We run unattended drinks sales on business parks and campuses, where fixed machines stand too far from the people.
We need an autonomous vending vehicle that drives to them, sells chilled drinks and returns to charge.

1. Volume is 200 vehicles a year. Aim for €24,000 each ex works, with at most €60,000 for all tooling.
2. It carries 160 kg of stock: at least 240 drinks in 40 selections, all 65 mm across. Cans are 150 mm high and bottles 168 mm; at least 12 selections must take 220 mm bottles.
3. Drinks stay at 8 °C or below in 35 °C air.
4. One person restocks it from the selling side and reaches the last drink in every row.
5. Customers collect between 0.7 and 1.15 m above ground. No hand may reach the stock, and nothing may run while the opening is open.
6. It is at most 2.6 m long and 2.3 m high, passes a 1.5 m gateway at any steering angle, and turns round within 8 m between walls.
7. Stocked mass is at most 850 kg, the limit of our tail lift.
8. It does 8 km/h on level paving, takes 10 % ramps and 30 mm edges fully stocked, and stays parked on the ramp without power.
9. Supply is 48 V, with 3.8 kW rated load. One charge lasts an eight-hour shift with 10 km of travel. It recharges overnight on our 58 V, 30 A chargers.
10. It stops on touching a person at either end, and by hand from two sides. When dead, it can be pushed or towed.
11. It works outdoors all year. The drinks space can be cleaned without taking the cabinet apart.
12. The maker should be a special-vehicle builder with the usual machining, fabrication and finishing, and with suppliers for castings, forgings, plastics, rubber, glass, refrigeration and electronics.

## Design

## What the ramp, the edge and the gateway fix

The first mass budget is 540 kg with one drink in each row, so about 680 kg with 160 kg aboard. Adding up the units one by one points nearer 760 kg. I size everything for 760 kg, or 1.86 kN a wheel, until a vehicle is weighed.

- Ramp: 7,460 N × (0.10 + 0.015 rolling) = 860 N.
- 30 mm edge from rest, on 520 mm tyres: 0.53 × 3.73 kN axle load = 1.97 kN.
- Stop at 0.6 g: nearly all the weight shifts to the front axle, so 4.47 / 2 = 2.2 kN at each front wheel. That is close to tipping: brake pressure must be capped lower, as stop tests down the ramp allow, and stops get longer.
- Touching something at creep speed, 0.2 g: 1.5 kN. At the end of the wider, rear bumper this puts 2.1 kN on the nearer bolt.
- Cabinet with stock, about 490 kg, over a 3 g bump: 2.4 kN on each of six bolts.
- Somebody pulling at a locked door: 500 N.

Welds, arms, hubs and bolts still have to be worked out under these loads, fatigue included.

## The main choices

| Choice | Taken | Rejected, and why |
|---|---|---|
| Delivery | Drinks fall on one belt | A lift carriage is gentler, but adds two driven axes; the price aim decides |
| Drive | One geared motor at each rear wheel | One motor needs a differential and two jointed shafts; gearless hub motors must hold 112 N·m continuously |
| Steering | Front wheels only | Four-wheel steering adds a second rack, and 8 m doesn't need it |
| Frame | Aluminium box sections | Steel in the same sizes, plates and deck included, adds about 105 kg and breaks the 850 kg limit; half the thickness still uses over a quarter of the margin |
| End covers | Thermoformed | An injection tool for a part 1.07 m wide would take most of the tooling money |
| Doors | Two, 0.91 m wide | One door sweeps twice as far across the path |

## From 45 rows to one opening

Six trays on three levels hold 9 + 6 rows, 90 mm apart. A wire spiral of 85 mm pitch holds six drinks, so there are 270. The two lower levels have 184 mm of pitch for cans and 168 mm bottles; the 15 top rows take 220 mm bottles. Trays draw out 500 mm, which brings the middle of the last drink's foot 25 mm ahead of the tray above.

A sold drink falls down a shaft 237 mm deep on a 220 mm belt. The trough is 234 mm wide, so a 220 mm bottle can lie across it. The belt's top is at 782 mm and the pick-up opening, inside its trim, runs from 845 to 988 mm.

Cheeks beside the opening hang 76 mm over the belt: a lying drink passes, and a standing one is tripped. The flap swings inward by 70°, and a link swings a baffle across the shaft behind it. An open flap stops belt and spirals and forbids driving.

## What each axis needs, and gets

| Axis | Needs | Has |
|---|---|---|
| Rear wheel | 860 × 0.26 / 2 = 112 N·m on the ramp; 256 at the edge | 134 N·m rated, 380 peak |
| Rack | 2 × 0.7 × 1.86 kN × 90 mm = 235 N·m for a standing axle, about 2.4 kN at full lock | 1.48 kN rated, 4.4 peak |
| Spiral | 9.4 N × 85 mm / 2π = 0.13 N·m for six 500 ml bottles | 1.5 N·m |
| Belt | 7.5 N × 15 mm = 0.11 N·m | 0.6 N·m |

Each 1.5 kW motor turns at 3,000 rpm through 30:1, which gives 100 rpm and 9.8 km/h. The peak presses the key on its hub with 380 N·m / 12.5 mm / (32 × 3 mm) = 317 MPa. 42CrMo4 yields above 500 if quenched and tempered, which the hub's drawing must ask for; the key's own steel and repeated peaks remain to be checked. Steering at standstill leans on the rack's peak rating, but lock to lock takes only 116 / 65 = 1.8 s.

All four hubs are alike, each on a sealed 40 × 72 × 37 bearing whose middle lies 12.5 mm from the wheel's centre plane. An 8 N·m brake on each motor gives 2 × 8 × 30 / 0.26 = 1.85 kN at the ground, against 0.74 kN of slope.

Double wishbones in front and trailing arms behind let a wheel take an edge without twisting the cabinet. The front dampers' 24 mm each way, at a lever of 0.64, gives 38 mm at the wheel.

## Cold inside, steel outside

Shell and liner are separate folded boxes. PVC strips and poured foam hold them together and no steel joins them, since a steel bridge would carry heat in and sweat. The double-glazed doors close on hollow gaskets. The handle lifts a bar by 35 mm off three pins, and a steel lip makes the front door hold the rear one shut.

## Materials and processes at 200 a year

| Pieces | Material | Process, and what it asks |
|---|---|---|
| Frame members | 6061-T6 box | Sawn, drilled and welded |
| Bulkheads, gussets, frame lugs | 6061-T6 plate | Laser cut, flat; pivot holes reamed after welding |
| Deck, shelves, skirts | 5052-H32, 2 to 3 mm | Laser; shelves and skirts folded |
| Wishbones, knuckles, arms | S355 | Laser, folded or sawn; joint seats bored |
| Hubs, carriers | 42CrMo4, 7075-T6 | Turned |
| End covers, pod shell | ASA, 3 mm | Thermoformed with 1° and 3° of draft; openings cut later |
| Shell, liner, doors, conveyor | DX51D, 0.6 to 2 mm | Laser, folded; lap flanges for spot welds |
| Trays | DC01, 1.2 mm | Laser, folded |
| Dividers | ABS, 2 mm | Die cut |
| Spirals, couplings | Spring steel, acetal | Coiled; moulded, as 9,000 a year repay a small tool |
| Rollers, stubs | Acetal, 303 | Turned |

Motors, reducers, steering rack, dampers, brakes, wheels, battery, refrigeration, slides, glass, lidar and computer are bought.

## Cables and hoses between chassis and cabinet

Power, signals and the rear brake hoses run under the cross beams. One trunk rises through a sealed grommet into the equipment bay, so that only six leads have to be freed there before the cabinet lifts off. Each tray's lead has a loop for its 500 mm. Drain hoses lead from the cold room to the frame's underside.

Stop buttons and contact bumpers share two normally closed channels. One opens the main contactor, the other disables the three drives.

## Building it, and getting back in

The frame is welded, reamed and coated, then gets suspension and steering. The cabinet is built apart, foamed, fitted out and set on its six pads. Battery, skirts, covers and wheels go on last. The battery slides out sideways behind a skirt; mullion, belt bed, fences and guard unscrew for cleaning.

## Against the brief

- Stock: numbers met, 45 selections and 270 drinks, 15 rows for tall bottles. Upright 168 mm bottles clear the lip above by only 2 mm, and leaning by about 14° they stand 172 mm high in 170. The lower levels need more pitch; test this.
- 8 °C: to be tested. The floor has only 28 mm of foam, the price of a low belt. Heat load and cooling power must still be compared.
- Restocking: to be tested. The last drink's foot still reaches about 10 mm under the tray above, its top leans back further, and a full nine-row tray, about 45 kg, uses all of its slides' rating. It could drop, so it needs slides of a higher load class, with more travel to bring the last drink clear; thicker rails would shift the posts.
- Cleaning: to be tested. Trays come out and two drains empty the floor, but only 10 mm lies behind the riveted evaporator; a way to wash there must be found.
- Collection: height met, 845 to 988 mm. Keeping hands out: missed, as a flat hand passes the gap behind the flap, planned at 60 mm at most, and the 76 mm under the cheeks. Lower cheeks would stop a 65 mm drink before a flat hand, so the opening flap must also shut the ways under them, and the baffle must leave no gap for a hand at any angle of the flap. Both may narrow the drinks' way. To be tested: the flap's interlock and the tripping of standing drinks.
- Size: met, 2.33 m long and 2.07 m high. Turned tyres span about 1.29 m, and it turns within about 7 m.
- Mass: expected met at 760 kg; to be weighed.
- Speed, ramp and parking: met by calculation. Edge: 38 mm of travel in front, but the rear tyres need 1.97 / 3.73 = 0.53 of grip; to be tested, also in the wet.
- 3.8 kW: missed at full load; to be tested. Rated outputs add up to about 3.77 kW with the 120 W brake pump at rest; losses in motors and converters come on top, so all full loads together would pass the limit. The control board must cap the drives' power; the ramp at 8 km/h takes only 860 N × 2.22 m/s = 1.9 kW.
- Shift: 8 h × 0.35 kW + 0.45 kWh of driving = 3.3 of 5.8 kWh; to be tested. Recharge: met above freezing, 120 Ah / 30 A = 4 h.
- Contact stop: missed at the corners. The contact edges are 880 mm wide in front and 1,000 behind on a 1,070 mm body, so the outer 95 and 35 mm a side rely on ultrasonic sensors. Bars and edges must cover the full width, bent round the corners. That takes a stronger tube: 1.5 kN × 0.26 m outside the bolt = 390 N·m, which puts about 370 MPa on the present one, and 6061-T6 yields at about 275. Today's rear bar already reaches 322 at its bolt. From 8 km/h the parking brakes alone take at least 2.22² / (2 × 2.4) = 1.0 m, and the edges are 36 mm deep: a speed cap near people must be worked out.
- Hand stop: met, with two buttons, on the left at 1.40 m and in front at 1.49 m.
- Pushing and towing: to be tested. Brake release levers and tow eyes are there, but the steering's 20:1 worm may hold the front wheels where they stopped. If so, its shaft needs a hand crank.
- Weather: to be tested. Battery and cold room need heaters against frost, which aren't in the model yet: iron phosphate cells mustn't be charged below 0 °C.
- Price and tooling: not costed; quotes must be set against €24,000 and €60,000. The falling delivery, folded sheet and formed covers serve them.

Two more trade-offs are mine. A top-row bottle falls 0.67 m, so fizzy cans belong lower down. Without an anti-roll bar the body leans an estimated 7.7° a g, so it must slow down for tight turns.

## Hands, corners and heavy trays

The model that follows has none of the changes asked for above. All of them hold up its release, the crank only if the worm does hold the wheels.

design.py (build123d, millimetres) builds the pieces and their assembly, and ends with product, the parts list, where each made piece names the folder of its shop programs. Its other words: bodies: what moves as one, the first standing still; joins: how the copies of a body hold; joints: a tree, each at 0 in the pose drawn; stops: copies that meet at the end of a range; loops: pins that close a linkage; couples: gears, screws, belts and cables; followers: pushed along until they touch; rolls: how it runs on the floor; springs: their two ends; cables: drawn only; order: each copy with the way it comes from, and how far; show: about six seconds of the product at work; along: threaded on before the wire is fixed; carries: the load of its use; yearly: how many are made in a year; spec: the ratings, loads, sizes and flows of such a product; drives: what moves each axis; tools: tool points with their payload. Part 1 of 7:

FILE: design.py
import math
from functools import cache

from build123d import *


# ---------------------------------------------------------------- sizes
# Wheels and hubs
TYRE_R, TYRE_W = 260, 140
AXLE_X, AXLE_Z, WHEEL_Y = 625, TYRE_R, 475
RIM_R, BEAD_R, BARREL_R, LIP_R = 192, 178, 162, 170
SPOKE_TURN = (0, 72)
HUB_Y = 440  # face that carries a hub unit; a hub's sizes run outward from it
STUD_R, STUD_D, STUD_PITCH, NUT_CONE, WHEEL_BORE, WHEEL_FACE = 50, 12, 1.5, 20, 56, 67  # 4 x 100 wheel mounting, M12 x 1.5 with 60 degree seats
BEARING_ID, BEARING_OD, BEARING_W, BEARING_Z = 40, 72, 37, 4
CARRIER_R, CARRIER_BODY_R, CARRIER_FLANGE, CARRIER_L, PILOT_D = 59, 42.5, 10, 50, 80
PILOT_L, PILOT_PLAY, SOCKET_D, CARRIER_NOSE = 4, 0.06, 70, (40.5, 46)  # the KM8 nut's socket enters; the studs' heads pass the nose
CLIP_GROOVE_D, CLIP_GROOVE_W = 75, 2.65  # DIN 472 72 x 2.5
HUB_R, HUB_FLANGE, HUB_BORE, HUB_TAIL, HUB_NOSE = 64, (52, 62), 25, -5.5, 75
KEY_W, KEY_TOP, SHAFT_PLAY, HUB_LEAD = 8, 15.8, 0.02, 1  # DIN 6885 8 x 7; the reducer's shaft slides in by hand
DISC_R, DISC_Z = 110, (26, 32)
CALIPER_BOLTS, HOSE_R = [(100, 30), (100, -30)], 124
PLATE = 10  # knuckles, wishbones, bulkheads

# Suspension and steering
KINGPIN_Y, PIVOT_Y, WISHBONE_Z = 400, 175, (202, 354)
BALL_RISE, EAR_R = 22, 12  # ball centre over the knuckle's ear; inner radius of the ears
PIN_D, PIN_L, TUBE_D, TUBE_L, BUSH_OD, BUSH_L, BUSH_LIP = 20, 164, 35, 160.6, 23, 20, 1.5
PIN_PLAY, PIN_THREAD, PIN_SEAT = 0.04, 38, 14  # the depths of its thread, and of its seat for the bolt's shank
FIT_D, FIT_SHANK, FIT_L, FIT_WASHER, SHIM = 13, 27, 50, (37, 3), (30, 2)  # DIN 609 M12 x 50 on an ISO 7093 washer; shims of 1 to 3 are picked to fill the welded gap
JOINT_D, JOINT_RING, JOINT_GROOVE = 34, 26, (32.3, 1.6)  # a ball joint's seat, the wishbone round it, and its groove for DIN 471 34 x 1.5
STEER_ARM, STEER_INSET, STEER_KNEE = 135, 40, 90  # the arm runs straight back to its knee, so that it passes the upper wishbone at full lock and bump
RACK_X, RACK_BALL_Y, RACK_TRAVEL, RACK_HALF, RACK_FOOT_Y = AXLE_X - STEER_ARM, 185, 60, 80, 55  # the travel to each stop, which lies 2 past the controller's limit
RACK_COLLAR_D, RACK_COLLAR_Y = 30, RACK_BALL_Y - 20
PINION_R, WORM_RATIO, WORM_AT = 12, 20, (-69, 70)
TRAIL_X, TRAIL_Y, BEAM_Y, BEAM = -355, 300, 350, (50, 80, 4)
AXLE_TUBE, REDUCER_L, MOTOR_L, DRIVE_RATIO = (130, 5, 110), 120, 150, 30
DAMPER_L, DAMPER_STROKE, DAMPER_EYE_W, SPRING_SEATS = 305, 24, 28, (62, 267)
LUG_T, LUG_W, LUG_H, LUG_PLAY = 6, 36, 25, 0.3  # the play on each side takes up the welding's scatter
FRONT_DAMPER_Y, REAR_DAMPER_X = (315, 255), -548
SPRING_WIRE, SPRING_R, SPRING_TURNS = 11, 26, 8

# Frame
RAIL, BAR, HEAVY_BAR = (40, 60, 3), (40, 40, 3), (40, 40, 5)  # aluminium box sections
FRAME_TOP, RAIL_Y, RAIL_HALF = 694, 450, 845
FLOOR_X, FLOOR_Z, SPINE_Y, SPINE_Z = 300, 210, 50, 210
REAR_BEAM_X, DECK_T, SHELF_T, DECK_HALF = -780, 2, 3, (800, 435)
MOUNT_PLATE, MOUNT_EDGE, NUT_PLATE = (130, 20, 10), 35, (150, 90, 10)
PIVOT_RAIL_Y, WEB_Y, WEB_H, WEB_HOLE = 130, 140, 180, 80
TOW_EYE, TOW_INSET, JACK_PAD = (100, 120, PLATE, 40), 130, (30, 80)
SHELF, SPLASH_H, SHELF_X, MODULE_Y, MODULE_HOLES = (230, 500), 120, (945, -961), (186, 62, -62, -186), [(-80, 40), (80, -40)]
BATTERY, BATTERY_Z, BATTERY_BOLTS = (520, 640, 260), FLOOR_Z + RAIL[1] / 2 + SHELF_T, [(x, y) for x in (-200, 200) for y in (-338, 338)]
NUT_HEAD, NUT_HOLE, RIVET_HOLE = 1.5, 7, 4.2  # a rivet nut's head, on which skirts, spacers and guard lie; M5 rivet nuts; ISO 15979 4 mm rivets

# Lower body
BODY_Y, BODY_TOP, SHOULDER_Y, CREASE_Z, SEAM_X, SEAM = 535, FRAME_TOP + 3, 490, 612, 808, 2
SKIRT_T, SKIRT_Z, SKIRT_SCREWS, SKIRT_SCREW_Z, TOP_SCREWS = 3, 176, (-185, 0, 185), 197, (-770, -390, 390, 770)
ARCH_HALF, ARCH_Z, ARCH_R, ARCH_LIP, ARCH_LIP_END = 278, 563, 170, 15, 25  # the lip ends so many degrees into the far corner, at the seam
COVER_T, COVER_DRAFT, COVER_SCREW_X, CREASE_R, COVER_PAST, COVER_LOW = 3, 1, 830, 12, 30, 150
REAR_X, REAR_Z, REAR_R, RIB_Y, RECESS_Y, RECESS = -1110, 197, 135, 420, 385, 16
FRONT_X, FRONT_Z, FRONT_R, FRONT_TOP_X = 1078, 187, 70, 1018
LAMP_Y, LAMP_Z, LAMP, LAMP_BEZEL = 342, 373, (52, 268), 8
LAMP_DEEP, LAMP_SCREWS, LAMP_BRIDGE, SOCKET_HOLE = 24, [(0, -80), (0, 80)], 30, 24
SONAR_D, SONAR_Y, SONAR_Z, REAR_SONAR, FRONT_SONAR = 20, (-335, 0, 335), 545, (-1060, 423), (940, 532)
BUMPER_Z, BUMPER_HALF, BUMPER_Y, BUMPER_BAR, BUMPER_GAP = 208, (440, 500), 275, (20, 28, 2), 22
CHARGE_AT, EDGE_LEAD_Z = (960, 400), 245

# Cabinet
CAB_X, CAB_Y, CAB_Z, T = 975, 485, (705, 1745), 1.2
OPEN_X, HEADER, HEADER_R, STOP_Y = (-943, 901), 35, 3, -448
LINER_X, LINER_Y, LINER_Z, LINER_T, LINER_BACK_T, FOAM_T = (-905, 735), 440, (735, 1695), 0.8, 0.6, 50
MOUTH_Z, BREAKER_T, BREAKER_LAP, LAP, LAP_Y = (755, LINER_Z[1]), 3, 8, 12, (-442, 470)  # the cold room's opening; flanges for breaker strips and spot welds
BACK_LAP, BACK_EDGE, BACK_RIVET_X, BACK_RIVET_Z = 18, 11, range(-900, 901, 225), range(850, 1651, 200)  # the flanges that carry the back wall, and its rivets
FILL_HOLES, VENT_HOLES = [(-350, 0), (350, 0)], [(x, y) for x in (-940, 770) for y in (-420, 455)]  # for the foam, taped over when it has set
DOOR_T, DOOR_GAP, DOOR_SPLIT, HINGE_GAP, HINGE_IN = 30, (2.1, 4), -21.5, 8, 13  # gaps below and above; a door passes its jamb by 3 at every angle
WINDOW_Z, REAR_WINDOW, FRONT_WINDOW, GLASS_LAP = (1091, 1647), (-863, -93), (50, 569), 12
GLASS_BED, GLASS_ROOM = 2, 3  # sealant on each face of a pane, and room round its edge
SCREEN_X, SCREEN_Z, SCREEN, VESA = 731.5, 1459, (229, 376), 100
HATCH_X, HATCH_Z, HATCH_BAND, HATCH_RIM, FLAP_AXIS = (76, 428), (835, 1014), 22, 6, (-453, 998)
FLAP_OPEN, DOOR_OPEN, TRIM = 70, 110, (3, 4, 7)  # the hatch's trim: over the frame, into the opening, and deep
HEM, HEM_R = 10, 1
GASKET, GROMMET_HOLE, SMALL_GROMMET, DOOR_PIVOT_L = (10, 9.9), 30, 8, 20
LIP_T, LIP_REACH, LIP_LEG = 2, 10, 23
TOP_PIN, PIN_SLIP, PIN_BLOCK, PIN_DEEP, PIN_SCREW_Z = (8, 26), 0.02, (18, 20), 13, 7
ANCHOR, ANCHOR_L, ANCHOR_PITCH = (40, DOOR_T - T - LINER_T, 3), 44, 28
CRANK_R, CAM_HUB, CAM_T, CAM_LEAD, CRANK_PIN = 25, 9, 4, 45, (6, 12)  # the lock's cam is a crank that swings so far each side of level
LOCK_BAR_X, LOCK_BAR_T, GUIDE_X, GUIDE_D, GUIDE_FLANGE, GUIDE_PLAY = (10, 38), 3, 26, 10, (18, 3), 0.2
STRIKE_Z, STRIKE, HOOK_TIP, HOOK_RAMP = (900, 1340, 1600), (10, 42), 26, (22, 8.5)  # the ramp's length and angle
STAY_DOOR, STAY_CEILING, STAY_Z, STAY_RIVETS = (170, -435), (600, -425), 1680, [(-20, 17), (20, 17)]  # a stay's pins, from the door's pivot along x, and their y
LOCK_X, LOCK_Z, LOCK, SPINDLE_Z = 15, 1208, (37, 150), 1262
MULLION, MULLION_X, MULLION_SCREW, MULLION_SEAT, FOOT_T = (25, 40, 2), -9.5, 25, (30, MOUTH_Z[0] - LINER_Z[0], 1.5), 2
SERVICE, SERVICE_X, SERVICE_Z = (160, 420), 880, 960
BAY_WALL_Y, BAY_OPENING, BAY_OPENING_Z, BAY_LAP, BAY_GASKET, FAN_Z, FAN_HOLE = -420, (300, 620), 1305, 20, (3, 2), 1420, 125  # the gasket free and squeezed
FRONT_STOP_AT = (-355, 1490)
TRUNK_AT, POD_HOLE, STOP_AT, PIPE_AT, LOOM_AT = (880, -200), (900, 60), (880, 1400), (365, 945), (380, 1040)
TRUNK_NOTCH, KEY_AT, DRAIN_AT, DRAIN_HOLE, WEEP_HOLES = 40, (880, 1320), (355, 752), 18, [(940, 60), (880, -440)]
FLOOR_DRAINS, FLOOR_DRAIN_L = [(x, -180) for x in (-345, 345)], 60
SWITCH, DOOR_SWITCH_Z, SCREEN_LEAD, SCREEN_GROMMET = (8, 40), 1660, (SCREEN_X + 80, SCREEN_Z - 120), (870, 1320)

# Vending
LANE, LANES, TRAY_X, TRAY_Z = 90, (9, 6), (-440, 333), (1082, 1266, 1450)
TRAY_Y, TRAY_BACK, LABEL, TRAY_OUT, HOOK_Z = (-215, 367), 95, 14, 500, (-20, 36)
PRICE_RAIL, RAIL_LIP = (3, 13), 1.5
DIVIDER_T, DIVIDER_H, DIVIDER_R, TAB_Y, TAB_W = 2, 122, 45, (-145, 270), 16
WIRE, SPIRAL_R, PITCH, TURNS, SPIRAL_Z, SPIRAL_Y = 4, 37, 85, 6.5, 42.5, TRAY_Y[1] - 11  # six pockets for drinks up to 66 across, and half a turn for the last to lean in
TAIL_R, TAIL, TAIL_Z, COUPLING_R, COUPLING_T, COUPLING_L, SADDLE_Y, CLIP_Y = 10, 24, 13, 29, 2.2, 16, -20, -11
WIRE_PLAY, CLIP_W, SHUT_OFF = 0.15, 10.5, 4.5  # room for the wire's coat; a clip's root, and the lean of the mould's faces that shut beside it
HOOK_RELIEF, SHAFT_BARB_R, SHAFT_BARB_W = 6, 5.6, 5  # how deep a vend motor's hooks stand free in its case; the barbs on its split shaft
TRAY_RIB, TRAY_RIB_Y, BACK_TAB = (25, 12, 1.5), (-95, 185), 24
SLIDE_T, SLIDE_Z, SLIDE_HOLES, POST = 12.7, 30, (-158, 320), (25, 25, 1.5)
BELT_W, BED_W, BED_T, ROLLER_D, DRIVE_ROLLER_X, ROLLER_Z = 220, 232, 1.5, 30, 695, 764  # a 500 ml bottle lies across it, so low that the flap swings over it
SLEEPER_X, BED_ENDS, FOOT, BELT_T, BELT_LEAD_X = (-700, -300, 200, 520), (-900, 724), 18, 3.5, 575
SLEEPER, SLEEPER_R, CROWN, TAKE_UP, KEY_HOLE = (20, 10, 272), 4, (0.4, 40), 5, 16  # a roller's ends fall so much over such a length
ROLLER_BEARING, STUB_L = (10, 12.9, 19, 5), 10  # 6800
MOTOR_WASHER = (4.3, 12, 1.6)  # DIN 7349; the belt motor's screws end flush with their nuts, clear of roller and belt
FENCE_JOINT, FENCE_Z, FENCE_TOP_Y, FENCE_SCREWS, FENCE_SCREW_Z = 16, ((758, 945, 1005), (758, 790, 833)), -450, ((-800, -450, -100), (80, 310, 540)), 768  # rear and front
DRINK_R, DRINK_FOOT_R, DRINK_AT, DRINK_LEAN, DRINK_LIFT, DROPPED_X = 32.5, 8, (10.5, -164.5), 30, 4, -300
CAN_H, BOTTLE_H, CAP_R, CAP_H = 150, (168, 220), 15, 16  # a 440 ml can; bottles of 400 ml and, on the top trays, 500 ml
DRINK_NAMES = {"C": "Spring water bottle", "W": "Water bottle", "O": "Orange bottle", "V": "Large water bottle", "T": "Tea bottle", "M": "Milk tea bottle", "J": "Juice bottle", "L": "Green tea bottle",
               "B": "Blue can", "G": "Green can", "R": "Red can", "S": "Selling can"}
STOCK = "CCWWOOWWW" "OOOOOOWWG" "VVVVVTTMM" "BBSGRR" "BBGGRR" "JJVVLL"  # lane by lane: the rear trays from below, then the front ones
SOLD_LANE, PAYLOAD = STOCK.index("S"), 160
GUARD_Z, GUARD_FOOT_Y, GUARD_SCREW_Z, DROP_SENSOR, FLAP_SWITCH, SWITCH_GAP = (787, 798, 1060), -184, (860, 1040), (250, 814), (250, 900), 4
RETURN_SLOT, RETURN_X, RETURN_Z = (14, 60), [*range(-830, -49, 30), *range(470, 591, 30), 665, 695], (910, 985)  # clear of the pick-up box and the posts
DUCT_T, DUCT_Z, DUCT_JOINT, DUCT_LEADS = 1, (738, 1077), 14, (675, 1010)
BOX_Y, BOX_Z, BOX_BAND, BOX_LEFT, BOX_FLANGE, BOX_RIVET_Z = -190, (859, 1042), 40, 73, 22, (880, 1020)  # the pick-up box on the door
BAFFLE_AXIS, BAFFLE_L, BAFFLE_BACK, LINK_PINS, LINK_W, LINK_T, EAR = (-207, 1024), 170, 10, ((-419, 946), (-240, 1030)), 12, 2, 7
SHOULDER_D, SHOULDER_L, FLAP_PAD = 6, 3.2, 8

# Roof pod
POD_X, POD_Y, POD_TOP_Y, POD_WALL, POD_H, POD_T = (586, 1000), 318, 150, 95, 157, 3
POD_R, POD_TOP_R, POD_END_R = 45, 80, 24  # below and above the shoulders, and round both ends
POD_DRAFT, POD_PAST = 3, 30  # the walls lean in
POD_BASE_T, POD_BASE_H, POD_CORNER, POD_PLAY, POD_GAP, POD_OPENING = 2, 20, 25, 0.2, 0.5, (150, 170)  # the shell's rim stays clear of the roof
POD_SCREWS, BRACKET, BRACKET_FOOT, SPACER_D = [(x, y) for x in (815, 925) for y in (-165, 165)], (130, 200), 25, 10
LIDAR_X, LIDAR_D, LIDAR_BANDS, LIDAR_BOLT_R = 850, 125, (18, 48, 27), 44
CONE_D, CONE_SKIRT, CONE_H, CONE_T, LIDAR_LEAD_X = 254, 26, 71, 2, LIDAR_X - 90

# Equipment
COOLER_AT, COOLER_BOLTS, EVAPORATOR_AT, EVAPORATOR_FEET = (880, 303), [(x, y) for x in (-55, 55) for y in (-160, 30)], (TRAY_X[1], 360), (520, 120)
EVAPORATOR = (480, 140, 230)
BOARD_AT, COMPUTER_AT, COMPUTER_HOLES, ROUTER_AT, ROUTER_HOLES, STANDOFF = (0, 1080), (0, 1330), (200, 120), (0, 1540), (140, 0), 8
COMPUTER, ROUTER, COOLER_BASE, CONDENSER, CONDENSER_Y, CONDENSER_Z, COLLAR = (200, 140), (140, 90), 10, (144, 230), (125, 175), 165, GASKET
LIGHT_X, LIGHT_Y, AERIAL_AT, CAMERA_Z, CAMERA_DEEP = (-480, 360), -380, (885, -420), 70, 30
AERIAL_LEAD, FUSE_BOX, FUSE_Z, HORN_Y = (AERIAL_AT[0], AERIAL_AT[1] + 9), (70, 44, 28), (365, 400), 110
FUSE_EARS, HORN_EARS, EAR_W, EAR_T = [(-43, 0), (43, 0)], [(0, -38), (0, 38)], 16, 3
VEND_PLUGS = {**{f"tray {k + 1}": (-42 + 42 * (k % 3), 47 - 94 * (k // 3)) for k in range(6)},
              "supply": (-67, -26), "computer": (-67, 24), "belt": (67, -29), "sensor": (67, -12), "evaporator": (67, 8), "lights": (67, 28),
              "doors": (-67, 4), "bay fan": (-67, -12)}
CONTROL_PLUGS = {"supply": (-53, -21), "ultrasonic": (-53, -6), "CAN 2": (-53, 8), "CAN 1": (-53, 22), "lamps": (53, 13), "stop loop": (53, -13),
                 "torque off": (22, 32), "safety edges": (-22, 32), "charge": (-42, 32)}
BOARD_T, VEND_BOARD, CONTROL_BOARD, BOARD_INSET = 1.6, (150, 110), (120, 76), 5

# ---------------------------------------------------------------- sizes that follow
SIDES, ENDS = (1, -1), (1, -1)  # left and right; front and rear
ARM = KINGPIN_Y - PIVOT_Y
PIVOT_GAP = PIN_L + 2 * SHIM[1]
BULKHEAD_X = [AXLE_X + s * (PIVOT_GAP + PLATE) / 2 for s in (-1, 1)]
PIVOT_RAIL_X = (FLOOR_X + RAIL[0] / 2, BULKHEAD_X[1] + 1.5 * PLATE)
MOUNT_IN = BAR[0] / 2 + MOUNT_EDGE  # each mount lies in the corner between a rail and a cross beam
CROSS_X = [REAR_BEAM_X, -FLOOR_X, FLOOR_X, BULKHEAD_X[0] - (PLATE + BAR[0]) / 2, BULKHEAD_X[1] + (PLATE + BAR[0]) / 2, MOUNT_IN]
MOUNTS = [(x, s * (RAIL_Y - MOUNT_IN)) for x in (CROSS_X[0] + MOUNT_IN, 0, CROSS_X[4] - MOUNT_IN) for s in (-1, 1)]
CROSS_Z, CROSS_L = FRAME_TOP - BAR[1] / 2, 2 * RAIL_Y - RAIL[0]
SILL_Y = BODY_Y - SKIRT_T - NUT_HEAD - RAIL[0] / 2
END_X = (FRONT_X - COVER_T - BAR[0] / 2, REAR_X + RECESS + COVER_T + BAR[0] / 2)
END_FACE = (FRONT_X, REAR_X + RECESS)
SHELF_Z, DECK_Z = SPINE_Z + BAR[1] / 2 + SHELF_T, FRAME_TOP + DECK_T
FRONT_EYE_Z = WISHBONE_Z[0] + PLATE / 2 + LUG_H
FRONT_TOP_Z = FRONT_EYE_Z + math.sqrt(DAMPER_L ** 2 - (FRONT_DAMPER_Y[0] - FRONT_DAMPER_Y[1]) ** 2)
REAR_EYE_Z = AXLE_Z + BEAM[1] / 2 + LUG_H
REAR_TOP_Z = FRAME_TOP - BAR[1] - LUG_H
REAR_EYE_X = REAR_DAMPER_X + math.sqrt(DAMPER_L ** 2 - (REAR_TOP_Z - REAR_EYE_Z) ** 2)
STEER_BALL = (AXLE_X - STEER_ARM, KINGPIN_Y - STEER_INSET, WISHBONE_Z[1])
TIE_L = math.hypot(STEER_BALL[0] - RACK_X, STEER_BALL[1] - RACK_BALL_Y)
OPEN_Z = (CAB_Z[0] + HEADER, CAB_Z[1] - HEADER)
DOOR_Z = (OPEN_Z[0] + DOOR_GAP[0], OPEN_Z[1] - DOOR_GAP[1])
INSIDE_Z, LINER_FRONT = (CAB_Z[0] + T, CAB_Z[1] - T), STOP_Y + BREAKER_T
DOOR_X = ((OPEN_X[0] + HINGE_GAP, DOOR_SPLIT - 1.5), (DOOR_SPLIT + 1.5, OPEN_X[1] - HINGE_GAP))
HINGE_X, HINGE_Y = (DOOR_X[0][0] + HINGE_IN, DOOR_X[1][1] - HINGE_IN), HINGE_IN - CAB_Y
DOOR_BACK = DOOR_T - CAB_Y
GLASS_BED_Y = (T - CAB_Y, DOOR_BACK - LINER_T - GLASS_BED)
BAY_X = LINER_X[1] + LINER_T + FOAM_T
BAY_FACE = BAY_X + T
TRAY_W = [n * LANE / 2 + 1 for n in LANES]  # half widths
RACK_POSTS = [(x + s * (w + SLIDE_T + POST[0] / 2), y) for x, w in zip(TRAY_X, TRAY_W) for s in (-1, 1) for y in SLIDE_HOLES]
POD_TOP = CAB_Z[1] + POD_H
POST_FACE = SLIDE_HOLES[0] - POST[1] / 2
MULLION_BACK = STOP_Y + MULLION[1]
BED_Y = (MULLION_BACK + LINER_T, MULLION_BACK + LINER_T + BED_W)  # the fences lie between mullion and bed
BELT_Y, GUARD_Y, DUCT_Y = sum(BED_Y) / 2, POST_FACE - NUT_HEAD - LINER_T, SLIDE_HOLES[1] - POST[1] / 2 - NUT_HEAD - DUCT_T
ROLLER_X, BED_Z = (DRIVE_ROLLER_X, RACK_POSTS[0][0]), LINER_Z[0] + SLEEPER[1]  # the idler lies in line with a post's key hole
DUCT_X = ((LINER_X[0] + 2, DUCT_JOINT - 0.5), (DUCT_JOINT + 0.5, LINER_X[1] - 2))
MOTOR_SCREWS = [(ROLLER_X[0] + x, ROLLER_Z) for x in (-32, 14)]
GUARD_HOLES = [(x, z) for x, y in RACK_POSTS[::2] for z in GUARD_SCREW_Z]
BED_PITCH = BED_W + FOOT + 2
BED_HOLES = [(x, BELT_Y + s * BED_PITCH / 2) for x in SLEEPER_X for s in SIDES]
FENCE_HOLES = [(x, FENCE_SCREW_Z) for row in FENCE_SCREWS for x in row]
MULLION_Y = STOP_Y + MULLION[1] / 2
MULLION_HOLES = [(MULLION_X + s * MULLION_SCREW, MULLION_Y) for s in SIDES]
SERVICE_SCREWS = [(SERVICE_X + x, SERVICE_Z + s * (SERVICE[1] / 2 + 12)) for s in SIDES for x in (-60, 60)]
LOCK_SCREWS = [(LOCK_X, LOCK_Z + z) for z in (-55, 20)]
COOLER_HOLES = [(COOLER_AT[0] + x, COOLER_AT[1] + y) for x, y in COOLER_BOLTS]
STUB_GAP = BED_W / 2 - BED_T - BELT_W / 2 - 1
BAY_COVER = (BAY_OPENING[0] + 2 * BAY_LAP, BAY_OPENING[1] + 2 * BAY_LAP)
BAY_COVER_SCREWS = [(y * (BAY_OPENING[0] + BAY_LAP) / 2, BAY_OPENING_Z + z * (BAY_OPENING[1] + BAY_LAP) / 2) for y in (-1, 0, 1) for z in (-1, -1 / 3, 1 / 3, 1) if y or abs(z) == 1]
BACK_RIVETS = [(x, z + e * BACK_EDGE) for z, e in zip(CAB_Z, ENDS) for x in BACK_RIVET_X] + [
    (e * (CAB_X - BACK_EDGE), z) for e in ENDS for z in BACK_RIVET_Z if e < 0 or z > SERVICE_Z + SERVICE[1] / 2]  # none under the service cover
BULKHEAD_SCREWS = [(y, FUSE_Z[0] + z) for y, z in FUSE_EARS] + [(HORN_Y + y, FUSE_Z[0] + z) for y, z in HORN_EARS]
REAR_POST_Z = (SPINE_Z + CROSS_Z) / 2
EXHAUST_AT = (COOLER_AT[0], INSIDE_Z[0] + CONDENSER_Z)
FLAP_Y, FLAP_X = DOOR_BACK - 2, (HATCH_X[0] + 3, HATCH_X[1] - 3)
BAFFLE_X = (BOX_LEFT, FLAP_X[1] + SHOULDER_L + T)  # over its ears
BOX_X = (BAFFLE_X[0] - SHOULDER_L + 0.2, BAFFLE_X[1] + SHOULDER_L - 0.2)  # over its cheeks
BOX_RIVETS = [(x - e * (BOX_FLANGE / 2 + 1), z) for x, e in zip(BOX_X, ENDS) for z in BOX_RIVET_Z]
HEM_BEND, LIP_X = T + HEM_R, DOOR_X[0][1] - T - LIP_T
CAM_Y, CRANK_REACH = DOOR_BACK + 0.3, CRANK_R * math.cos(math.radians(CAM_LEAD))
LOCK_BAR_Y, LOCK_STROKE = CAM_Y + CAM_T + 2 * GUIDE_PLAY, 2 * CRANK_R * math.sin(math.radians(CAM_LEAD))
CRANK_AT, GUIDES = (LOCK_X + CRANK_REACH, SPINDLE_Z - LOCK_STROKE / 2), [(GUIDE_X, z) for z in STRIKE_Z]
GUIDE_L = LOCK_BAR_Y + LOCK_BAR_T + GUIDE_PLAY - DOOR_BACK
STAY_PINS = [[Vector(x + e * reach, y, STAY_Z) for reach, y in (STAY_CEILING, STAY_DOOR)] for x, e in zip(HINGE_X, ENDS)]
STAY_L = (STAY_PINS[1][1] - STAY_PINS[1][0]).length
STAY_HINGE = Vector(HINGE_X[1], HINGE_Y, STAY_Z)
STAY_STROKE = ((STAY_PINS[1][1] - STAY_HINGE).rotate(Axis.Z, DOOR_OPEN) + STAY_HINGE - STAY_PINS[1][0]).length - STAY_L
STAY_HOLES = [(pin.X + x, pin.Y + y) for pin, _ in STAY_PINS for x, y in STAY_RIVETS]
STAY_SCREW_Z = DOOR_Z[1] - T - ANCHOR[0] / 2
STAY_SCREWS = [[(pin.X + s * ANCHOR_PITCH / 2, STAY_SCREW_Z) for s in SIDES] for _, pin in STAY_PINS]
ANCHORS = [[(pin.X, STAY_SCREW_Z)] + [(x - ANCHOR_PITCH / 2, z) for x, z in GUIDES] * k for k, (_, pin) in enumerate(STAY_PINS)]  # of each door
CUT = Mode.SUBTRACT


# ---------------------------------------------------------------- features
def outline(*corners):
    """A flat face through corners (u, v), or (u, v, radius) where they are rounded."""
    points, ends, edges = [Vector(c[0], c[1]) for c in corners], [], []
    for k, (p, c) in enumerate(zip(points, corners)):
        a, b = (points[k - 1] - p).normalized(), (points[(k + 1) % len(points)] - p).normalized()
        r, half = c[2] if len(c) > 2 else 0, math.radians(a.get_angle(b)) / 2
        ends.append((p + a * (r / math.tan(half)), p + (a + b).normalized() * (r / math.sin(half) - r), p + b * (r / math.tan(half))) if r else (p, p, p))
    for (start, middle, end), following in zip(ends, ends[1:] + ends[:1]):
        if (end - start).length > 1e-6:
            edges.append(Edge.make_three_point_arc(start, middle, end))
        if (following[0] - end).length > 1e-6:
            edges.append(Edge.make_line(end, following[0]))
    return Face(Wire(edges))


def oblong(u0, u1, v0, v1, r=0):
    return outline((u0, v0, r), (u1, v0, r), (u1, v1, r), (u0, v1, r))


def folded(t, *corners, r=None):
    """The section of a sheet t thick: corners run along one face with the metal on their left, and each is a bend of inner radius r, or of its own."""
    points, r = [Vector(c[0], c[1]) for c in corners], r or t
    ways = [(b - a).normalized() for a, b in zip(points, points[1:])]
    near, far = [], []
    for k, p in enumerate(points):
        a, b = ways[max(k - 1, 0)], ways[min(k, len(ways) - 1)]
        q, turn = p + Vector(-a.Y - b.Y, a.X + b.X) * (t / (1 + a.dot(b))), a.cross(b).Z
        inner = corners[k][2] if len(corners[k]) > 2 else r
        radii = (0, 0) if abs(turn) < 1e-6 else (inner + t, inner) if turn > 0 else (inner, inner + t)
        near.append((p.X, p.Y, radii[0]))
        far.append((q.X, q.Y, radii[1]))
    return outline(*near, *far[::-1])


def hem(u, v, way):
    """The section of an open hem at the lower edge v of a sheet: from its face u it is folded toward way."""
    def p(across, rise):
        return Vector(u + way * across, v + rise)

    r = HEM_BEND
    straights = [p(2 * r, r), p(2 * r, HEM), p(2 * r - T, HEM), p(2 * r - T, r)]
    return Face(Wire([Edge.make_three_point_arc(p(0, r), p(r, 0), straights[0]), *map(Edge.make_line, straights, straights[1:]),
                      Edge.make_three_point_arc(straights[-1], p(r, T), p(T, r)), Edge.make_line(p(T, r), p(0, r))]))


def prism(axis, faces, start, end, mode=Mode.ADD):
    """Extrudes faces along an axis from start to end; their (u, v) are (y, z), (x, z) or (x, y)."""
    plane, way = {"X": (Plane.YZ, Vector(1, 0, 0)), "Y": (Plane.XZ, Vector(0, 1, 0)), "Z": (Plane.XY, Vector(0, 0, 1))}[axis]
    faces = faces if isinstance(faces, list) else [faces]
    extrude([Pos(way * start) * (plane * f) for f in faces], amount=end - start, dir=way, mode=mode)


def rounds(axis, d, start, end, centres=((0, 0),), mode=Mode.ADD):
    prism(axis, [Pos(*c) * Face(Wire.make_circle(d / 2)) for c in centres], start, end, mode)


def holes(axis, d, start, end, centres=((0, 0),)):
    rounds(axis, d, start, end, centres, CUT)


def block(x0, x1, y0, y1, z0, z1, r=0, mode=Mode.ADD):
    prism("Z", oblong(x0, x1, y0, y1, r), z0, z1, mode)


def turned(*corners, mode=Mode.ADD):
    """Revolves corners (radius, z) about z."""
    revolve(Plane.XZ * outline(*corners), Axis.Z, mode=mode)


def hexagon(af):
    return outline(*ring(af / math.sqrt(3), 6))


def slot(u, v, w, h):
    return oblong(u - w / 2, u + w / 2, v - h / 2, v + h / 2, min(w, h) / 2)


def ring(r, count, first=0):
    return [(r * math.cos(math.radians(first + k * 360 / count)), r * math.sin(math.radians(first + k * 360 / count))) for k in range(count)]


def grid(u, v, du, dv):
    return [(u + a * du / 2, v + b * dv / 2) for a in (-1, 1) for b in (-1, 1)]


def box_tube(section, length):
    """A box section along x about its middle: width along y, height along z."""
    w, h, wall = section
    prism("X", oblong(-w / 2, w / 2, -h / 2, h / 2, wall), -length / 2, length / 2)
    prism("X", oblong(wall - w / 2, w / 2 - wall, wall - h / 2, h / 2 - wall), -length / 2, length / 2, CUT)


def lapped(axis, face, way, t, u, z, span, sides=(LAP, LAP)):
    """A wall across the axis, whose edges are folded along way to lie on its neighbours: top and bottom over span, and the sides as wide as given."""
    level = [(face + way * LAP, z[0]), (face, z[0]), (face, z[1]), (face + way * LAP, z[1])]
    upright = [(face + way * sides[0], u[0])] * bool(sides[0]) + [(face, u[0]), (face, u[1])] + [(face + way * sides[1], u[1])] * bool(sides[1])
    prism("Y" if axis == "X" else "X", folded(t, *level[::-way]), *span)
    prism("Z", folded(t, *(upright[::-way] if axis == "X" else [c[::-1] for c in upright[::way]])), z[0] + 2 * t, z[1] - 2 * t)


def centred(u, v, size, r=0):
    return oblong(u - size[0] / 2, u + size[0] / 2, v - size[1] / 2, v + size[1] / 2, r)


def arch(x):
    return outline((x - ARCH_HALF, 0), (x + ARCH_HALF, 0), (x + ARCH_HALF, ARCH_Z, ARCH_R), (x - ARCH_HALF, ARCH_Z, ARCH_R))


def board_holes(size):
    return grid(0, 0, size[0] - 2 * BOARD_INSET, size[1] - 2 * BOARD_INSET)


def lanes(tray):
    return [(k - (LANES[tray] - 1) / 2) * LANE for k in range(LANES[tray])]


# ---------------------------------------------------------------- frame
def make_side_rail():
    with BuildPart() as rail:
        box_tube(RAIL, 2 * RAIL_HALF)
        screws = [(x, 0) for x in (-COVER_SCREW_X, *TOP_SCREWS, COVER_SCREW_X)]
        holes("Z", 6.6, 0, RAIL[1], screws)
        holes("Z", 13, -RAIL[1], 0, screws)  # the panels' screws go in from the wheel arches, with the cabinet on
    return rail.part


def make_sill():
    with BuildPart() as sill:
        box_tube(RAIL, 2 * FLOOR_X + RAIL[0])
        holes("Y", 9, 0, RAIL[0], [(x, SKIRT_SCREW_Z - FLOOR_Z) for x in SKIRT_SCREWS])  # M6 rivet nuts
    return sill.part


def make_end_beam():
    with BuildPart() as beam:
        box_tube(BAR, CROSS_L)
        screws = [(s * BUMPER_Y, BUMPER_Z - SPINE_Z) for s in SIDES]
        holes("Y", 9, 0, BAR[0], screws)
        holes("Y", 15, -BAR[0], 0, screws)  # the bumper's screws go in from behind
    return beam.part


def plain_tube(section, length):
    with BuildPart() as tube:
        box_tube(section, length)
    return tube.part


def make_floor_beam():
    return plain_tube(RAIL, 2 * SILL_Y - RAIL[0])


def make_cross_beam():
    return plain_tube(BAR, CROSS_L)


def make_spring_beam():
    return plain_tube(HEAVY_BAR, CROSS_L)


def drilled_block(length, width, t, hole):
    with BuildPart() as plate:
        with BuildSketch():
            RectangleRounded(length, width, 2)
            Circle(hole / 2, mode=CUT)
        extrude(amount=t)
    return plate.part


def make_mount_plate():  # a corner gusset, welded along both its legs, about the cabinet's bolt
    (leg, tip, t), a = MOUNT_PLATE, MOUNT_EDGE
    with BuildPart() as plate:
        with BuildSketch():
            add(outline((a, a, 4), (a - leg, a, 2), (a - leg, a - tip, 10), (a - tip, a - leg, 10), (a, a - leg, 2)))
            Circle(5.5, mode=CUT)
        extrude(amount=-t)
    return plate.part


def make_frame_post():
    return plain_tube(BAR, FRAME_TOP - FLOOR_Z - 1.5 * RAIL[1])


def make_rear_post():
    with BuildPart() as post:
        box_tube(BAR, FRAME_TOP - SPINE_Z - 1.5 * BAR[1])
        holes("Y", NUT_HOLE, -BAR[0], 0, [(FUSE_Z[1] - REAR_POST_Z + u, v) for u, v in FUSE_EARS])  # M5 rivet nuts for the fuse box
    return post.part


def make_front_spine():
    return plain_tube(BAR, END_X[0] - FLOOR_X - BAR[0])


def make_rear_spine():
    return plain_tube(BAR, -END_X[1] - FLOOR_X - BAR[0])


def make_tower_beam():
    return plain_tube(BAR, PIVOT_GAP)


def make_pivot_rail():  # from the floor beam through both bulkheads, close beside the lower pivots
    return plain_tube(BAR, PIVOT_RAIL_X[1] - PIVOT_RAIL_X[0])


def make_pivot_web():  # stands on a pivot rail between the bulkheads, and takes the wishbones' braking loads in its plane
    return drilled_block(PIVOT_GAP, WEB_H, LUG_T, WEB_HOLE)


def make_tow_eye():  # under both spines, for towing and lashing
    return drilled_block(*TOW_EYE)


def make_jack_pad():  # under a floor beam and its post, lower than the skirt
    with BuildPart() as pad:
        prism("Z", centred(0, 0, JACK_PAD, 5), -PLATE, 0)
    return pad.part


def make_bulkhead():
    half = [(PIVOT_Y + 25, 178, 22), (PIVOT_Y + 25, 420, 40), (FRONT_DAMPER_Y[1] + 35, 520, 40), (FRONT_DAMPER_Y[1] + 35, FRAME_TOP - 8, 5)]
    with BuildPart() as plate:
        prism("X", outline(*half, *[(-y, z, r) for y, z, r in half[::-1]]), -PLATE / 2, PLATE / 2)
        prism("X", [outline((-135, 420, 25), (135, 420, 25), (200, 520, 25), (200, 658, 25), (-200, 658, 25), (-200, 520, 25)), oblong(-130, 130, 262, 310, 20)], -PLATE, PLATE, CUT)
        prism("X", [oblong(y - BAR[0] / 2 - 0.3, y + BAR[0] / 2 + 0.3, 170, SPINE_Z + BAR[1] / 2, 2) for y in (-PIVOT_RAIL_Y, -SPINE_Y, SPINE_Y, PIVOT_RAIL_Y)], -PLATE, PLATE, CUT)
        holes("X", FIT_D, -PLATE, PLATE, [(s * PIVOT_Y, z) for s in SIDES for z in WISHBONE_Z])  # reamed in line after welding
        holes("X", 11, -PLATE, PLATE, [(s * RACK_FOOT_Y, WISHBONE_Z[1]) for s in SIDES])
        holes("X", 26, -PLATE, PLATE, [(s * FRONT_DAMPER_Y[1], FRONT_TOP_Z) for s in SIDES])  # the damper's bolt and its socket pass
        holes("X", 5, -PLATE, PLATE, BULKHEAD_SCREWS)  # M5, for fuse box and horn
    return plate.part


def make_pivot_plate():
    x = -FLOOR_X - RAIL[0] / 2
    with BuildPart() as plate:
        prism("Y", outline((x, 185), (x, FRAME_TOP - 6), (x - 40, FRAME_TOP - 6, 5), (x - 40, 350, 40), (TRAIL_X - 26, 290, 40), (TRAIL_X - 26, 225, 30), (x - 30, 185, 5)), -PLATE / 2, PLATE / 2)
        holes("Y", FIT_D, -PLATE, PLATE, [(TRAIL_X, AXLE_Z)])  # reamed in line after welding
    return plate.part


def make_lug():
    with BuildPart() as lug:
        with BuildSketch():
            add(outline((-LUG_W / 2, -LUG_H), (LUG_W / 2, -LUG_H), (LUG_W / 2, 16, 16), (-LUG_W / 2, 16, 16)))
            Circle(5.25, mode=CUT)
        extrude(amount=LUG_T / 2, both=True)
    return lug.part


def make_deck():
    with BuildPart() as deck:
        with BuildSketch():
            RectangleRounded(2 * DECK_HALF[0], 2 * DECK_HALF[1], 10)
            with Locations(*MOUNTS):
                Circle(5.5, mode=CUT)
            with Locations(*FLOOR_DRAINS):
                Circle(GROMMET_HOLE / 2, mode=CUT)
        extrude(amount=DECK_T)
    return deck.part


def make_battery_tray():
    """It lies on the floor beams, level with the sills, so that the pack slides out sideways."""
    x, y, top = FLOOR_X - RAIL[0] / 2 - 6, 370, BATTERY_Z
    with BuildPart() as tray:
        prism("X", folded(SHELF_T, (y, top - 50), (y, top), (-y, top), (-y, top - 50), r=4), -x, x)
        block(-FLOOR_X - 10, FLOOR_X + 10, 15 - y, y - 15, top - SHELF_T, top, 5)
        holes("Z", 9, 0, top, BATTERY_BOLTS)
    return tray.part


def make_shelf():
    """Its sides are folded up between the wheels and the electronics, against the spray."""
    x, y = SHELF[0] / 2, SHELF[1] / 2 + SHELF_T
    with BuildPart() as shelf:
        prism("X", folded(SHELF_T, (-y, SPLASH_H), (-y, -SHELF_T), (y, -SHELF_T), (y, SPLASH_H), r=4), -x, x)
        prism("Y", oblong(-x, x, -SPLASH_H, SPLASH_H, 15), -y, y, Mode.INTERSECT)
        holes("Z", 6.4, -SHELF_T, 0, [(u, v + dv) for v in MODULE_Y for u, dv in MODULE_HOLES])  # M5 clinch nuts
    return shelf.part


# ---------------------------------------------------------------- suspension and hubs
def make_pivot_tube():
    with BuildPart() as tube:
        r, h = BUSH_OD / 2, TUBE_L / 2
        end = [(TUBE_D / 2, h), (r + 0.8, h), (r, h - 0.8)]  # reamed through after welding
        turned(*end, *[(u, -z) for u, z in end[::-1]])
    return tube.part


def make_pivot_pin():
    r, h = (PIN_D - PIN_PLAY) / 2, PIN_L / 2
    bore = [(0, 0), (FIT_D / 2 + 0.5, 0), (FIT_D / 2, 0.5), (FIT_D / 2, PIN_SEAT), (6, PIN_SEAT), (6, PIN_THREAD), (5.1, PIN_THREAD), (5.1, PIN_THREAD + 5), (0, PIN_THREAD + 8)]  # the fitted shank, then M12
    with BuildPart() as pin:
        turned((0, -h), (r - 0.8, -h), (r, 0.8 - h), (r, h - 0.8), (r - 0.8, h), (0, h))
        for s in SIDES:
            turned(*[(u, s * (h - z)) for u, z in bore], mode=CUT)
    return pin.part


def wishbone(window, flare):
    """From the pivot axis outward along y, to the ring that holds the ball joint."""
    root = TUBE_D / 2
    half = [(70, root), (70, root + 20, 40), flare, (JOINT_RING, ARM - 14, 30), (JOINT_RING, ARM + JOINT_RING, JOINT_RING)]
    with BuildPart() as arm:
        with BuildSketch():
            add(outline(*half, *[(-c[0], *c[1:]) for c in half[::-1]]))
            add(outline(*window, *[(-c[0], *c[1:]) for c in window[::-1]]), mode=CUT)
            with Locations((0, ARM)):
                Circle(JOINT_D / 2, mode=CUT)
        extrude(amount=PLATE / 2, both=True)
    return arm.part


def make_lower_wishbone():
    return wishbone([(36, 42, 12), (20, 100, 12)], (46, 150, 60))


def make_upper_wishbone():
    return wishbone([(42, 42, 12), (40, 158, 30)], (60, 150, 40))


def make_knuckle(side=1):
    """About the kingpin at axle height; the left one's web lies toward +y."""
    web, low, high = HUB_Y - KINGPIN_Y, WISHBONE_Z[0] - BALL_RISE - AXLE_Z, WISHBONE_Z[1] - BALL_RISE - AXLE_Z
    flat, (cx, cz) = web - PLATE - EAR_R, CALIPER_BOLTS[0]
    with BuildPart() as knuckle:
        prism("X", folded(PLATE, (flat, low - PLATE), (web, low - PLATE), (web, high), (flat, high), r=EAR_R), -52, 52)
        prism("Y", outline((-52, -cz - 14), (-cx - 15, -cz - 14, 12), (-cx - 15, cz + 14, 12), (-52, cz + 14)), web - PLATE, web)  # caliper ear
        prism("Z", outline((-52, flat), (-52, -25, 15), (52, -25, 15), (52, flat)), low - PLATE, low)
        prism("Z", outline((-52, flat), (-52, 8, 10), (-STEER_KNEE - 14, 8, 50), (-STEER_ARM - 27, -STEER_INSET, 17), (-STEER_ARM - 2, -STEER_INSET - 27, 17), (-STEER_KNEE, -29, 40),
                           (52, -29, 15), (52, flat)), high - PLATE, high)
        holes("Z", 12.2, low - PLATE, high)
        holes("Z", 12.2, high - PLATE, high, [(-STEER_ARM, -STEER_INSET)])
        holes("Y", PILOT_D, flat, web)
        holes("Y", 8, flat, web, ring(STUD_R, 4, 45))  # M8
        holes("Y", 9, flat, web, [(-x, z) for x, z in CALIPER_BOLTS])
        if side < 0:
            mirror(about=Plane.XZ, mode=Mode.REPLACE)
    return knuckle.part


def make_arm_beam():
    """From the pivot axis rearward to the axle tube."""
    w, h, wall = BEAM
    axle = -AXLE_X - TRAIL_X
    with BuildPart() as beam:
        with Locations(((axle + 45 + 26) / 2, 0, 0)):
            add(plain_tube(BEAM, 26 - axle - 45))
        holes("Y", AXLE_TUBE[0], -w, w, [(axle, 0)])
        holes("Y", TUBE_D + 0.1, -w, w)
    return beam.part


def make_axle_tube():
    d, wall, length = AXLE_TUBE
    with BuildPart() as tube:
        with BuildSketch():
            Circle(d / 2)
            Circle(d / 2 - wall, mode=CUT)
        extrude(amount=length)
    return tube.part


def make_axle_plate():
    (cx, cz), r = CALIPER_BOLTS[0], AXLE_TUBE[0] / 2 + 8
    with BuildPart() as plate:
        with BuildSketch():
            Circle(r)
            add(outline((0, -cz - 14), (cx + 15, -cz - 14, 12), (cx + 15, cz + 14, 12), (0, cz + 14)))
            Circle(PILOT_D / 2, mode=CUT)
            with Locations(*CALIPER_BOLTS, *ring(STUD_R, 4, SPOKE_TURN[1] + 45)):
                Circle(4.5, mode=CUT)
        extrude(amount=-PLATE)
    return plate.part


def make_hub_carrier():
    r, top, p, (nose, step) = BEARING_OD / 2 - 0.03, BEARING_Z + BEARING_W, (PILOT_D - PILOT_PLAY) / 2, CARRIER_NOSE
    with BuildPart() as carrier:
        turned((32, -PILOT_L), (p - 0.6, -PILOT_L), (p, 0.6 - PILOT_L), (p, 0), (CARRIER_R, 0), (CARRIER_R, CARRIER_FLANGE), (CARRIER_BODY_R, CARRIER_FLANGE, 0.8), (CARRIER_BODY_R, step - 2), (nose, step),
               (nose, CARRIER_L - 0.6), (nose - 0.6, CARRIER_L), (r + 0.6, CARRIER_L), (r, CARRIER_L - 0.6), (r, BEARING_Z), (32, BEARING_Z))
        holes("Z", CLIP_GROOVE_D, top, top + CLIP_GROOVE_W)
        holes("Z", SOCKET_D, -PILOT_L, 0)
        holes("Z", 8.5, 0, CARRIER_FLANGE + 1, ring(STUD_R, 4, 45))
    return carrier.part

def make_hub():
    (back, face), r, top, nose = HUB_FLANGE, BEARING_ID / 2, BEARING_Z + BEARING_W, WHEEL_BORE / 2 - 0.05
    with BuildPart() as hub:
        turned((HUB_BORE / 2, HUB_TAIL + HUB_LEAD), (HUB_BORE / 2 + HUB_LEAD, HUB_TAIL), (r - 1, HUB_TAIL), (r, HUB_TAIL + 1), (r, BEARING_Z - 1), (r - 1.1, BEARING_Z - 1), (r - 1.1, BEARING_Z + 2), (r + 0.01, BEARING_Z + 2), (r + 0.01, top),  # M40 x 1.5, relief, seat
               (r + 5, top), (r + 5, back, 2), (HUB_R, back), (HUB_R, face), (nose, face), (nose, HUB_NOSE - 1), (nose - 1, HUB_NOSE), (HUB_BORE / 2, HUB_NOSE))
        block(0, KEY_TOP, -KEY_W / 2, KEY_W / 2, HUB_TAIL, HUB_NOSE, mode=CUT)
        holes("Z", STUD_D, back, face, ring(STUD_R, 4))
        holes("Z", 14, back, face, ring(STUD_R, 4, 45))  # the carrier's screws pass here
    return hub.part


# ---------------------------------------------------------------- lower body
def make_side_skirt():
    """The left one, about the vehicle's middle."""
    x = SEAM_X - SEAM / 2
    with BuildPart() as skirt:
        prism("X", folded(SKIRT_T, (BODY_Y, SKIRT_Z), (BODY_Y, CREASE_Z), (SHOULDER_Y, BODY_TOP), (RAIL_Y - 13, BODY_TOP), r=CREASE_R - SKIRT_T), -x, x)
        prism("Y", [arch(AXLE_X), arch(-AXLE_X)], SHOULDER_Y, BODY_Y + 1, CUT)
        holes("Y", 6.6, SHOULDER_Y, BODY_Y + 1, [(x, SKIRT_SCREW_Z) for x in SKIRT_SCREWS])
        holes("Z", 8.7, CREASE_Z, BODY_TOP + 1, [(x, RAIL_Y) for x in TOP_SCREWS])  # M6 clinch nuts
    return skirt.part


def make_arch_lip():
    """Behind a skirt's arch, from its lower edge to the seam; x runs from the axle, and y is the height."""
    corner = Pos(ARCH_HALF - ARCH_R, ARCH_Z - ARCH_R) * Rot(0, 0, -ARCH_LIP_END)
    with BuildPart() as lip:
        with BuildSketch():
            add(folded(SKIRT_T, (-ARCH_HALF, SKIRT_Z), (-ARCH_HALF, ARCH_Z), (ARCH_HALF, ARCH_Z), (ARCH_HALF, ARCH_Z - ARCH_R - 10), r=ARCH_R))
            add(corner * oblong(0, 2 * ARCH_R, -ARCH_R, 2 * ARCH_R), mode=CUT)
        extrude(amount=ARCH_LIP / 2, both=True)
    return lip.part


def drafted(x):
    """How far the covers' sides have leaned in at x."""
    return (abs(x) - SEAM_X) * math.tan(math.radians(COVER_DRAFT))


def fallen(x):
    return drafted(x) - drafted(RAIL_HALF)  # the covers' tops have draft too


@cache
def rear_form():
    """The rear cover's outside as one solid; it runs on past the seam and below the lower edge."""
    rows = [(BODY_Y, REAR_X + 24, CREASE_Z, 65), (SHOULDER_Y, REAR_X, BODY_TOP, REAR_R), (RIB_Y, REAR_X, BODY_TOP, REAR_R), (RECESS_Y, REAR_X + RECESS, BODY_TOP - RECESS, REAR_R - RECESS)]
    wires = []
    for side, some in ((1, rows), (-1, rows[::-1])):
        for y, x, z, r in some:
            lean = COVER_DRAFT if y > RIB_Y else 0
            plane = Plane((-SEAM_X, side * y, 0), x_dir=Vector(1, 0, 0).rotate(Axis.Z, side * lean), z_dir=Vector(0, -1, 0).rotate(Axis.Z, side * lean))
            past, u = [length / math.cos(math.radians(lean)) for length in (COVER_PAST, x + SEAM_X)]
            wires.append(plane * outline((past, COVER_LOW), (past, z - fallen(SEAM_X - COVER_PAST)), (u, z - fallen(x), r), (u, COVER_LOW)).outer_wire())
    form = Solid.make_loft(wires, ruled=True).clean()
    creases = [e for e in form.edges() if (b := e.bounding_box()).size.Y < 10 and b.max.Z > COVER_LOW + 1 and b.min.X < -SEAM_X]
    return form.fillet(CREASE_R + 4, creases)


@cache
def front_form():
    """The front cover's outside as one solid."""
    wires, back = [], SEAM_X - COVER_PAST
    for z, y, x, r in ((COVER_LOW, BODY_Y, FRONT_X, FRONT_R), (CREASE_Z, BODY_Y, FRONT_X, FRONT_R), (BODY_TOP, SHOULDER_Y, FRONT_TOP_X, FRONT_R / 2)):
        stretch = 1 / math.cos(math.radians(COVER_DRAFT))
        half = [(back * stretch, y - drafted(back)), (x * stretch, y - drafted(x), r)]
        wires.append(Pos(0, 0, z - fallen(0)) * Rot(0, COVER_DRAFT, 0) * outline(*half, *[(c[0], -c[1], *c[2:]) for c in half[::-1]]).outer_wire())
    form = Solid.make_loft(wires, ruled=True).clean()
    return form.fillet(CREASE_R, [e for e in form.edges() if (b := e.bounding_box()).min.Z > CREASE_Z - 10 and b.size.Z < 10 and b.max.X > SEAM_X])


def end_cover(end, form, bottom, sonar):
    """end: 1 in front, -1 behind."""
    with BuildPart() as cover:
        add(form())
        add(form().offset_3d(None, -COVER_T), mode=CUT)
        block(*sorted((end * (SEAM_X + SEAM / 2), end * 1200)), -600, 600, bottom, 800, mode=Mode.INTERSECT)
        prism("Y", arch(end * AXLE_X), -600, 600, CUT)  # routed, so without the skirts' lip
        face = sorted((end * 1030, end * 1200))
        prism("X", [slot(s * LAMP_Y, LAMP_Z, LAMP[0] - 8, LAMP[1] - 8) for s in SIDES], *face, CUT)
        holes("X", SONAR_D, *face, [(y, SONAR_Z) for y in SONAR_Y])
        holes("X", 9, *face, [(s * BUMPER_Y, BUMPER_Z) for s in SIDES])
        holes("X", 6, *face, [(0, EDGE_LEAD_Z)])
        holes("Y", SONAR_D, -600, 600, [sonar])
        holes("Z", 7, CREASE_Z, 800, [(end * COVER_SCREW_X, s * RAIL_Y) for s in SIDES])
        if end > 0:
            holes("Y", SOCKET_HOLE, 0, 600, [CHARGE_AT])
            block(SEAM_X, TRUNK_AT[0] + TRUNK_NOTCH / 2, TRUNK_AT[1] - TRUNK_NOTCH / 2, TRUNK_AT[1] + TRUNK_NOTCH / 2, CREASE_Z, 800, mode=CUT)  # it slides off past the trunk
    return cover.part


def make_rear_cover():
    return end_cover(-1, rear_form, REAR_Z, REAR_SONAR)


def make_front_cover():
    return end_cover(1, front_form, FRONT_Z, FRONT_SONAR)


def bumper_bar(half):
    with BuildPart() as bar:
        box_tube(BUMPER_BAR, 2 * half)
        holes("Y", 11, -BUMPER_BAR[0], 0, [(s * BUMPER_Y, 0) for s in SIDES])  # M8 rivet nuts
    return bar.part


def make_front_bumper_bar():
    return bumper_bar(BUMPER_HALF[0])


def make_rear_bumper_bar():
    return bumper_bar(BUMPER_HALF[1])


def make_bumper_spacer():
    with BuildPart() as spacer:
        with BuildSketch():
            Circle(11)
            Circle(5, mode=CUT)
        extrude(amount=BUMPER_GAP - NUT_HEAD)
    return spacer.part


# ---------------------------------------------------------------- cabinet
def back_holes():
    holes("Y", RIVET_HOLE, CAB_Y - 3 * T, CAB_Y, BACK_RIVETS)
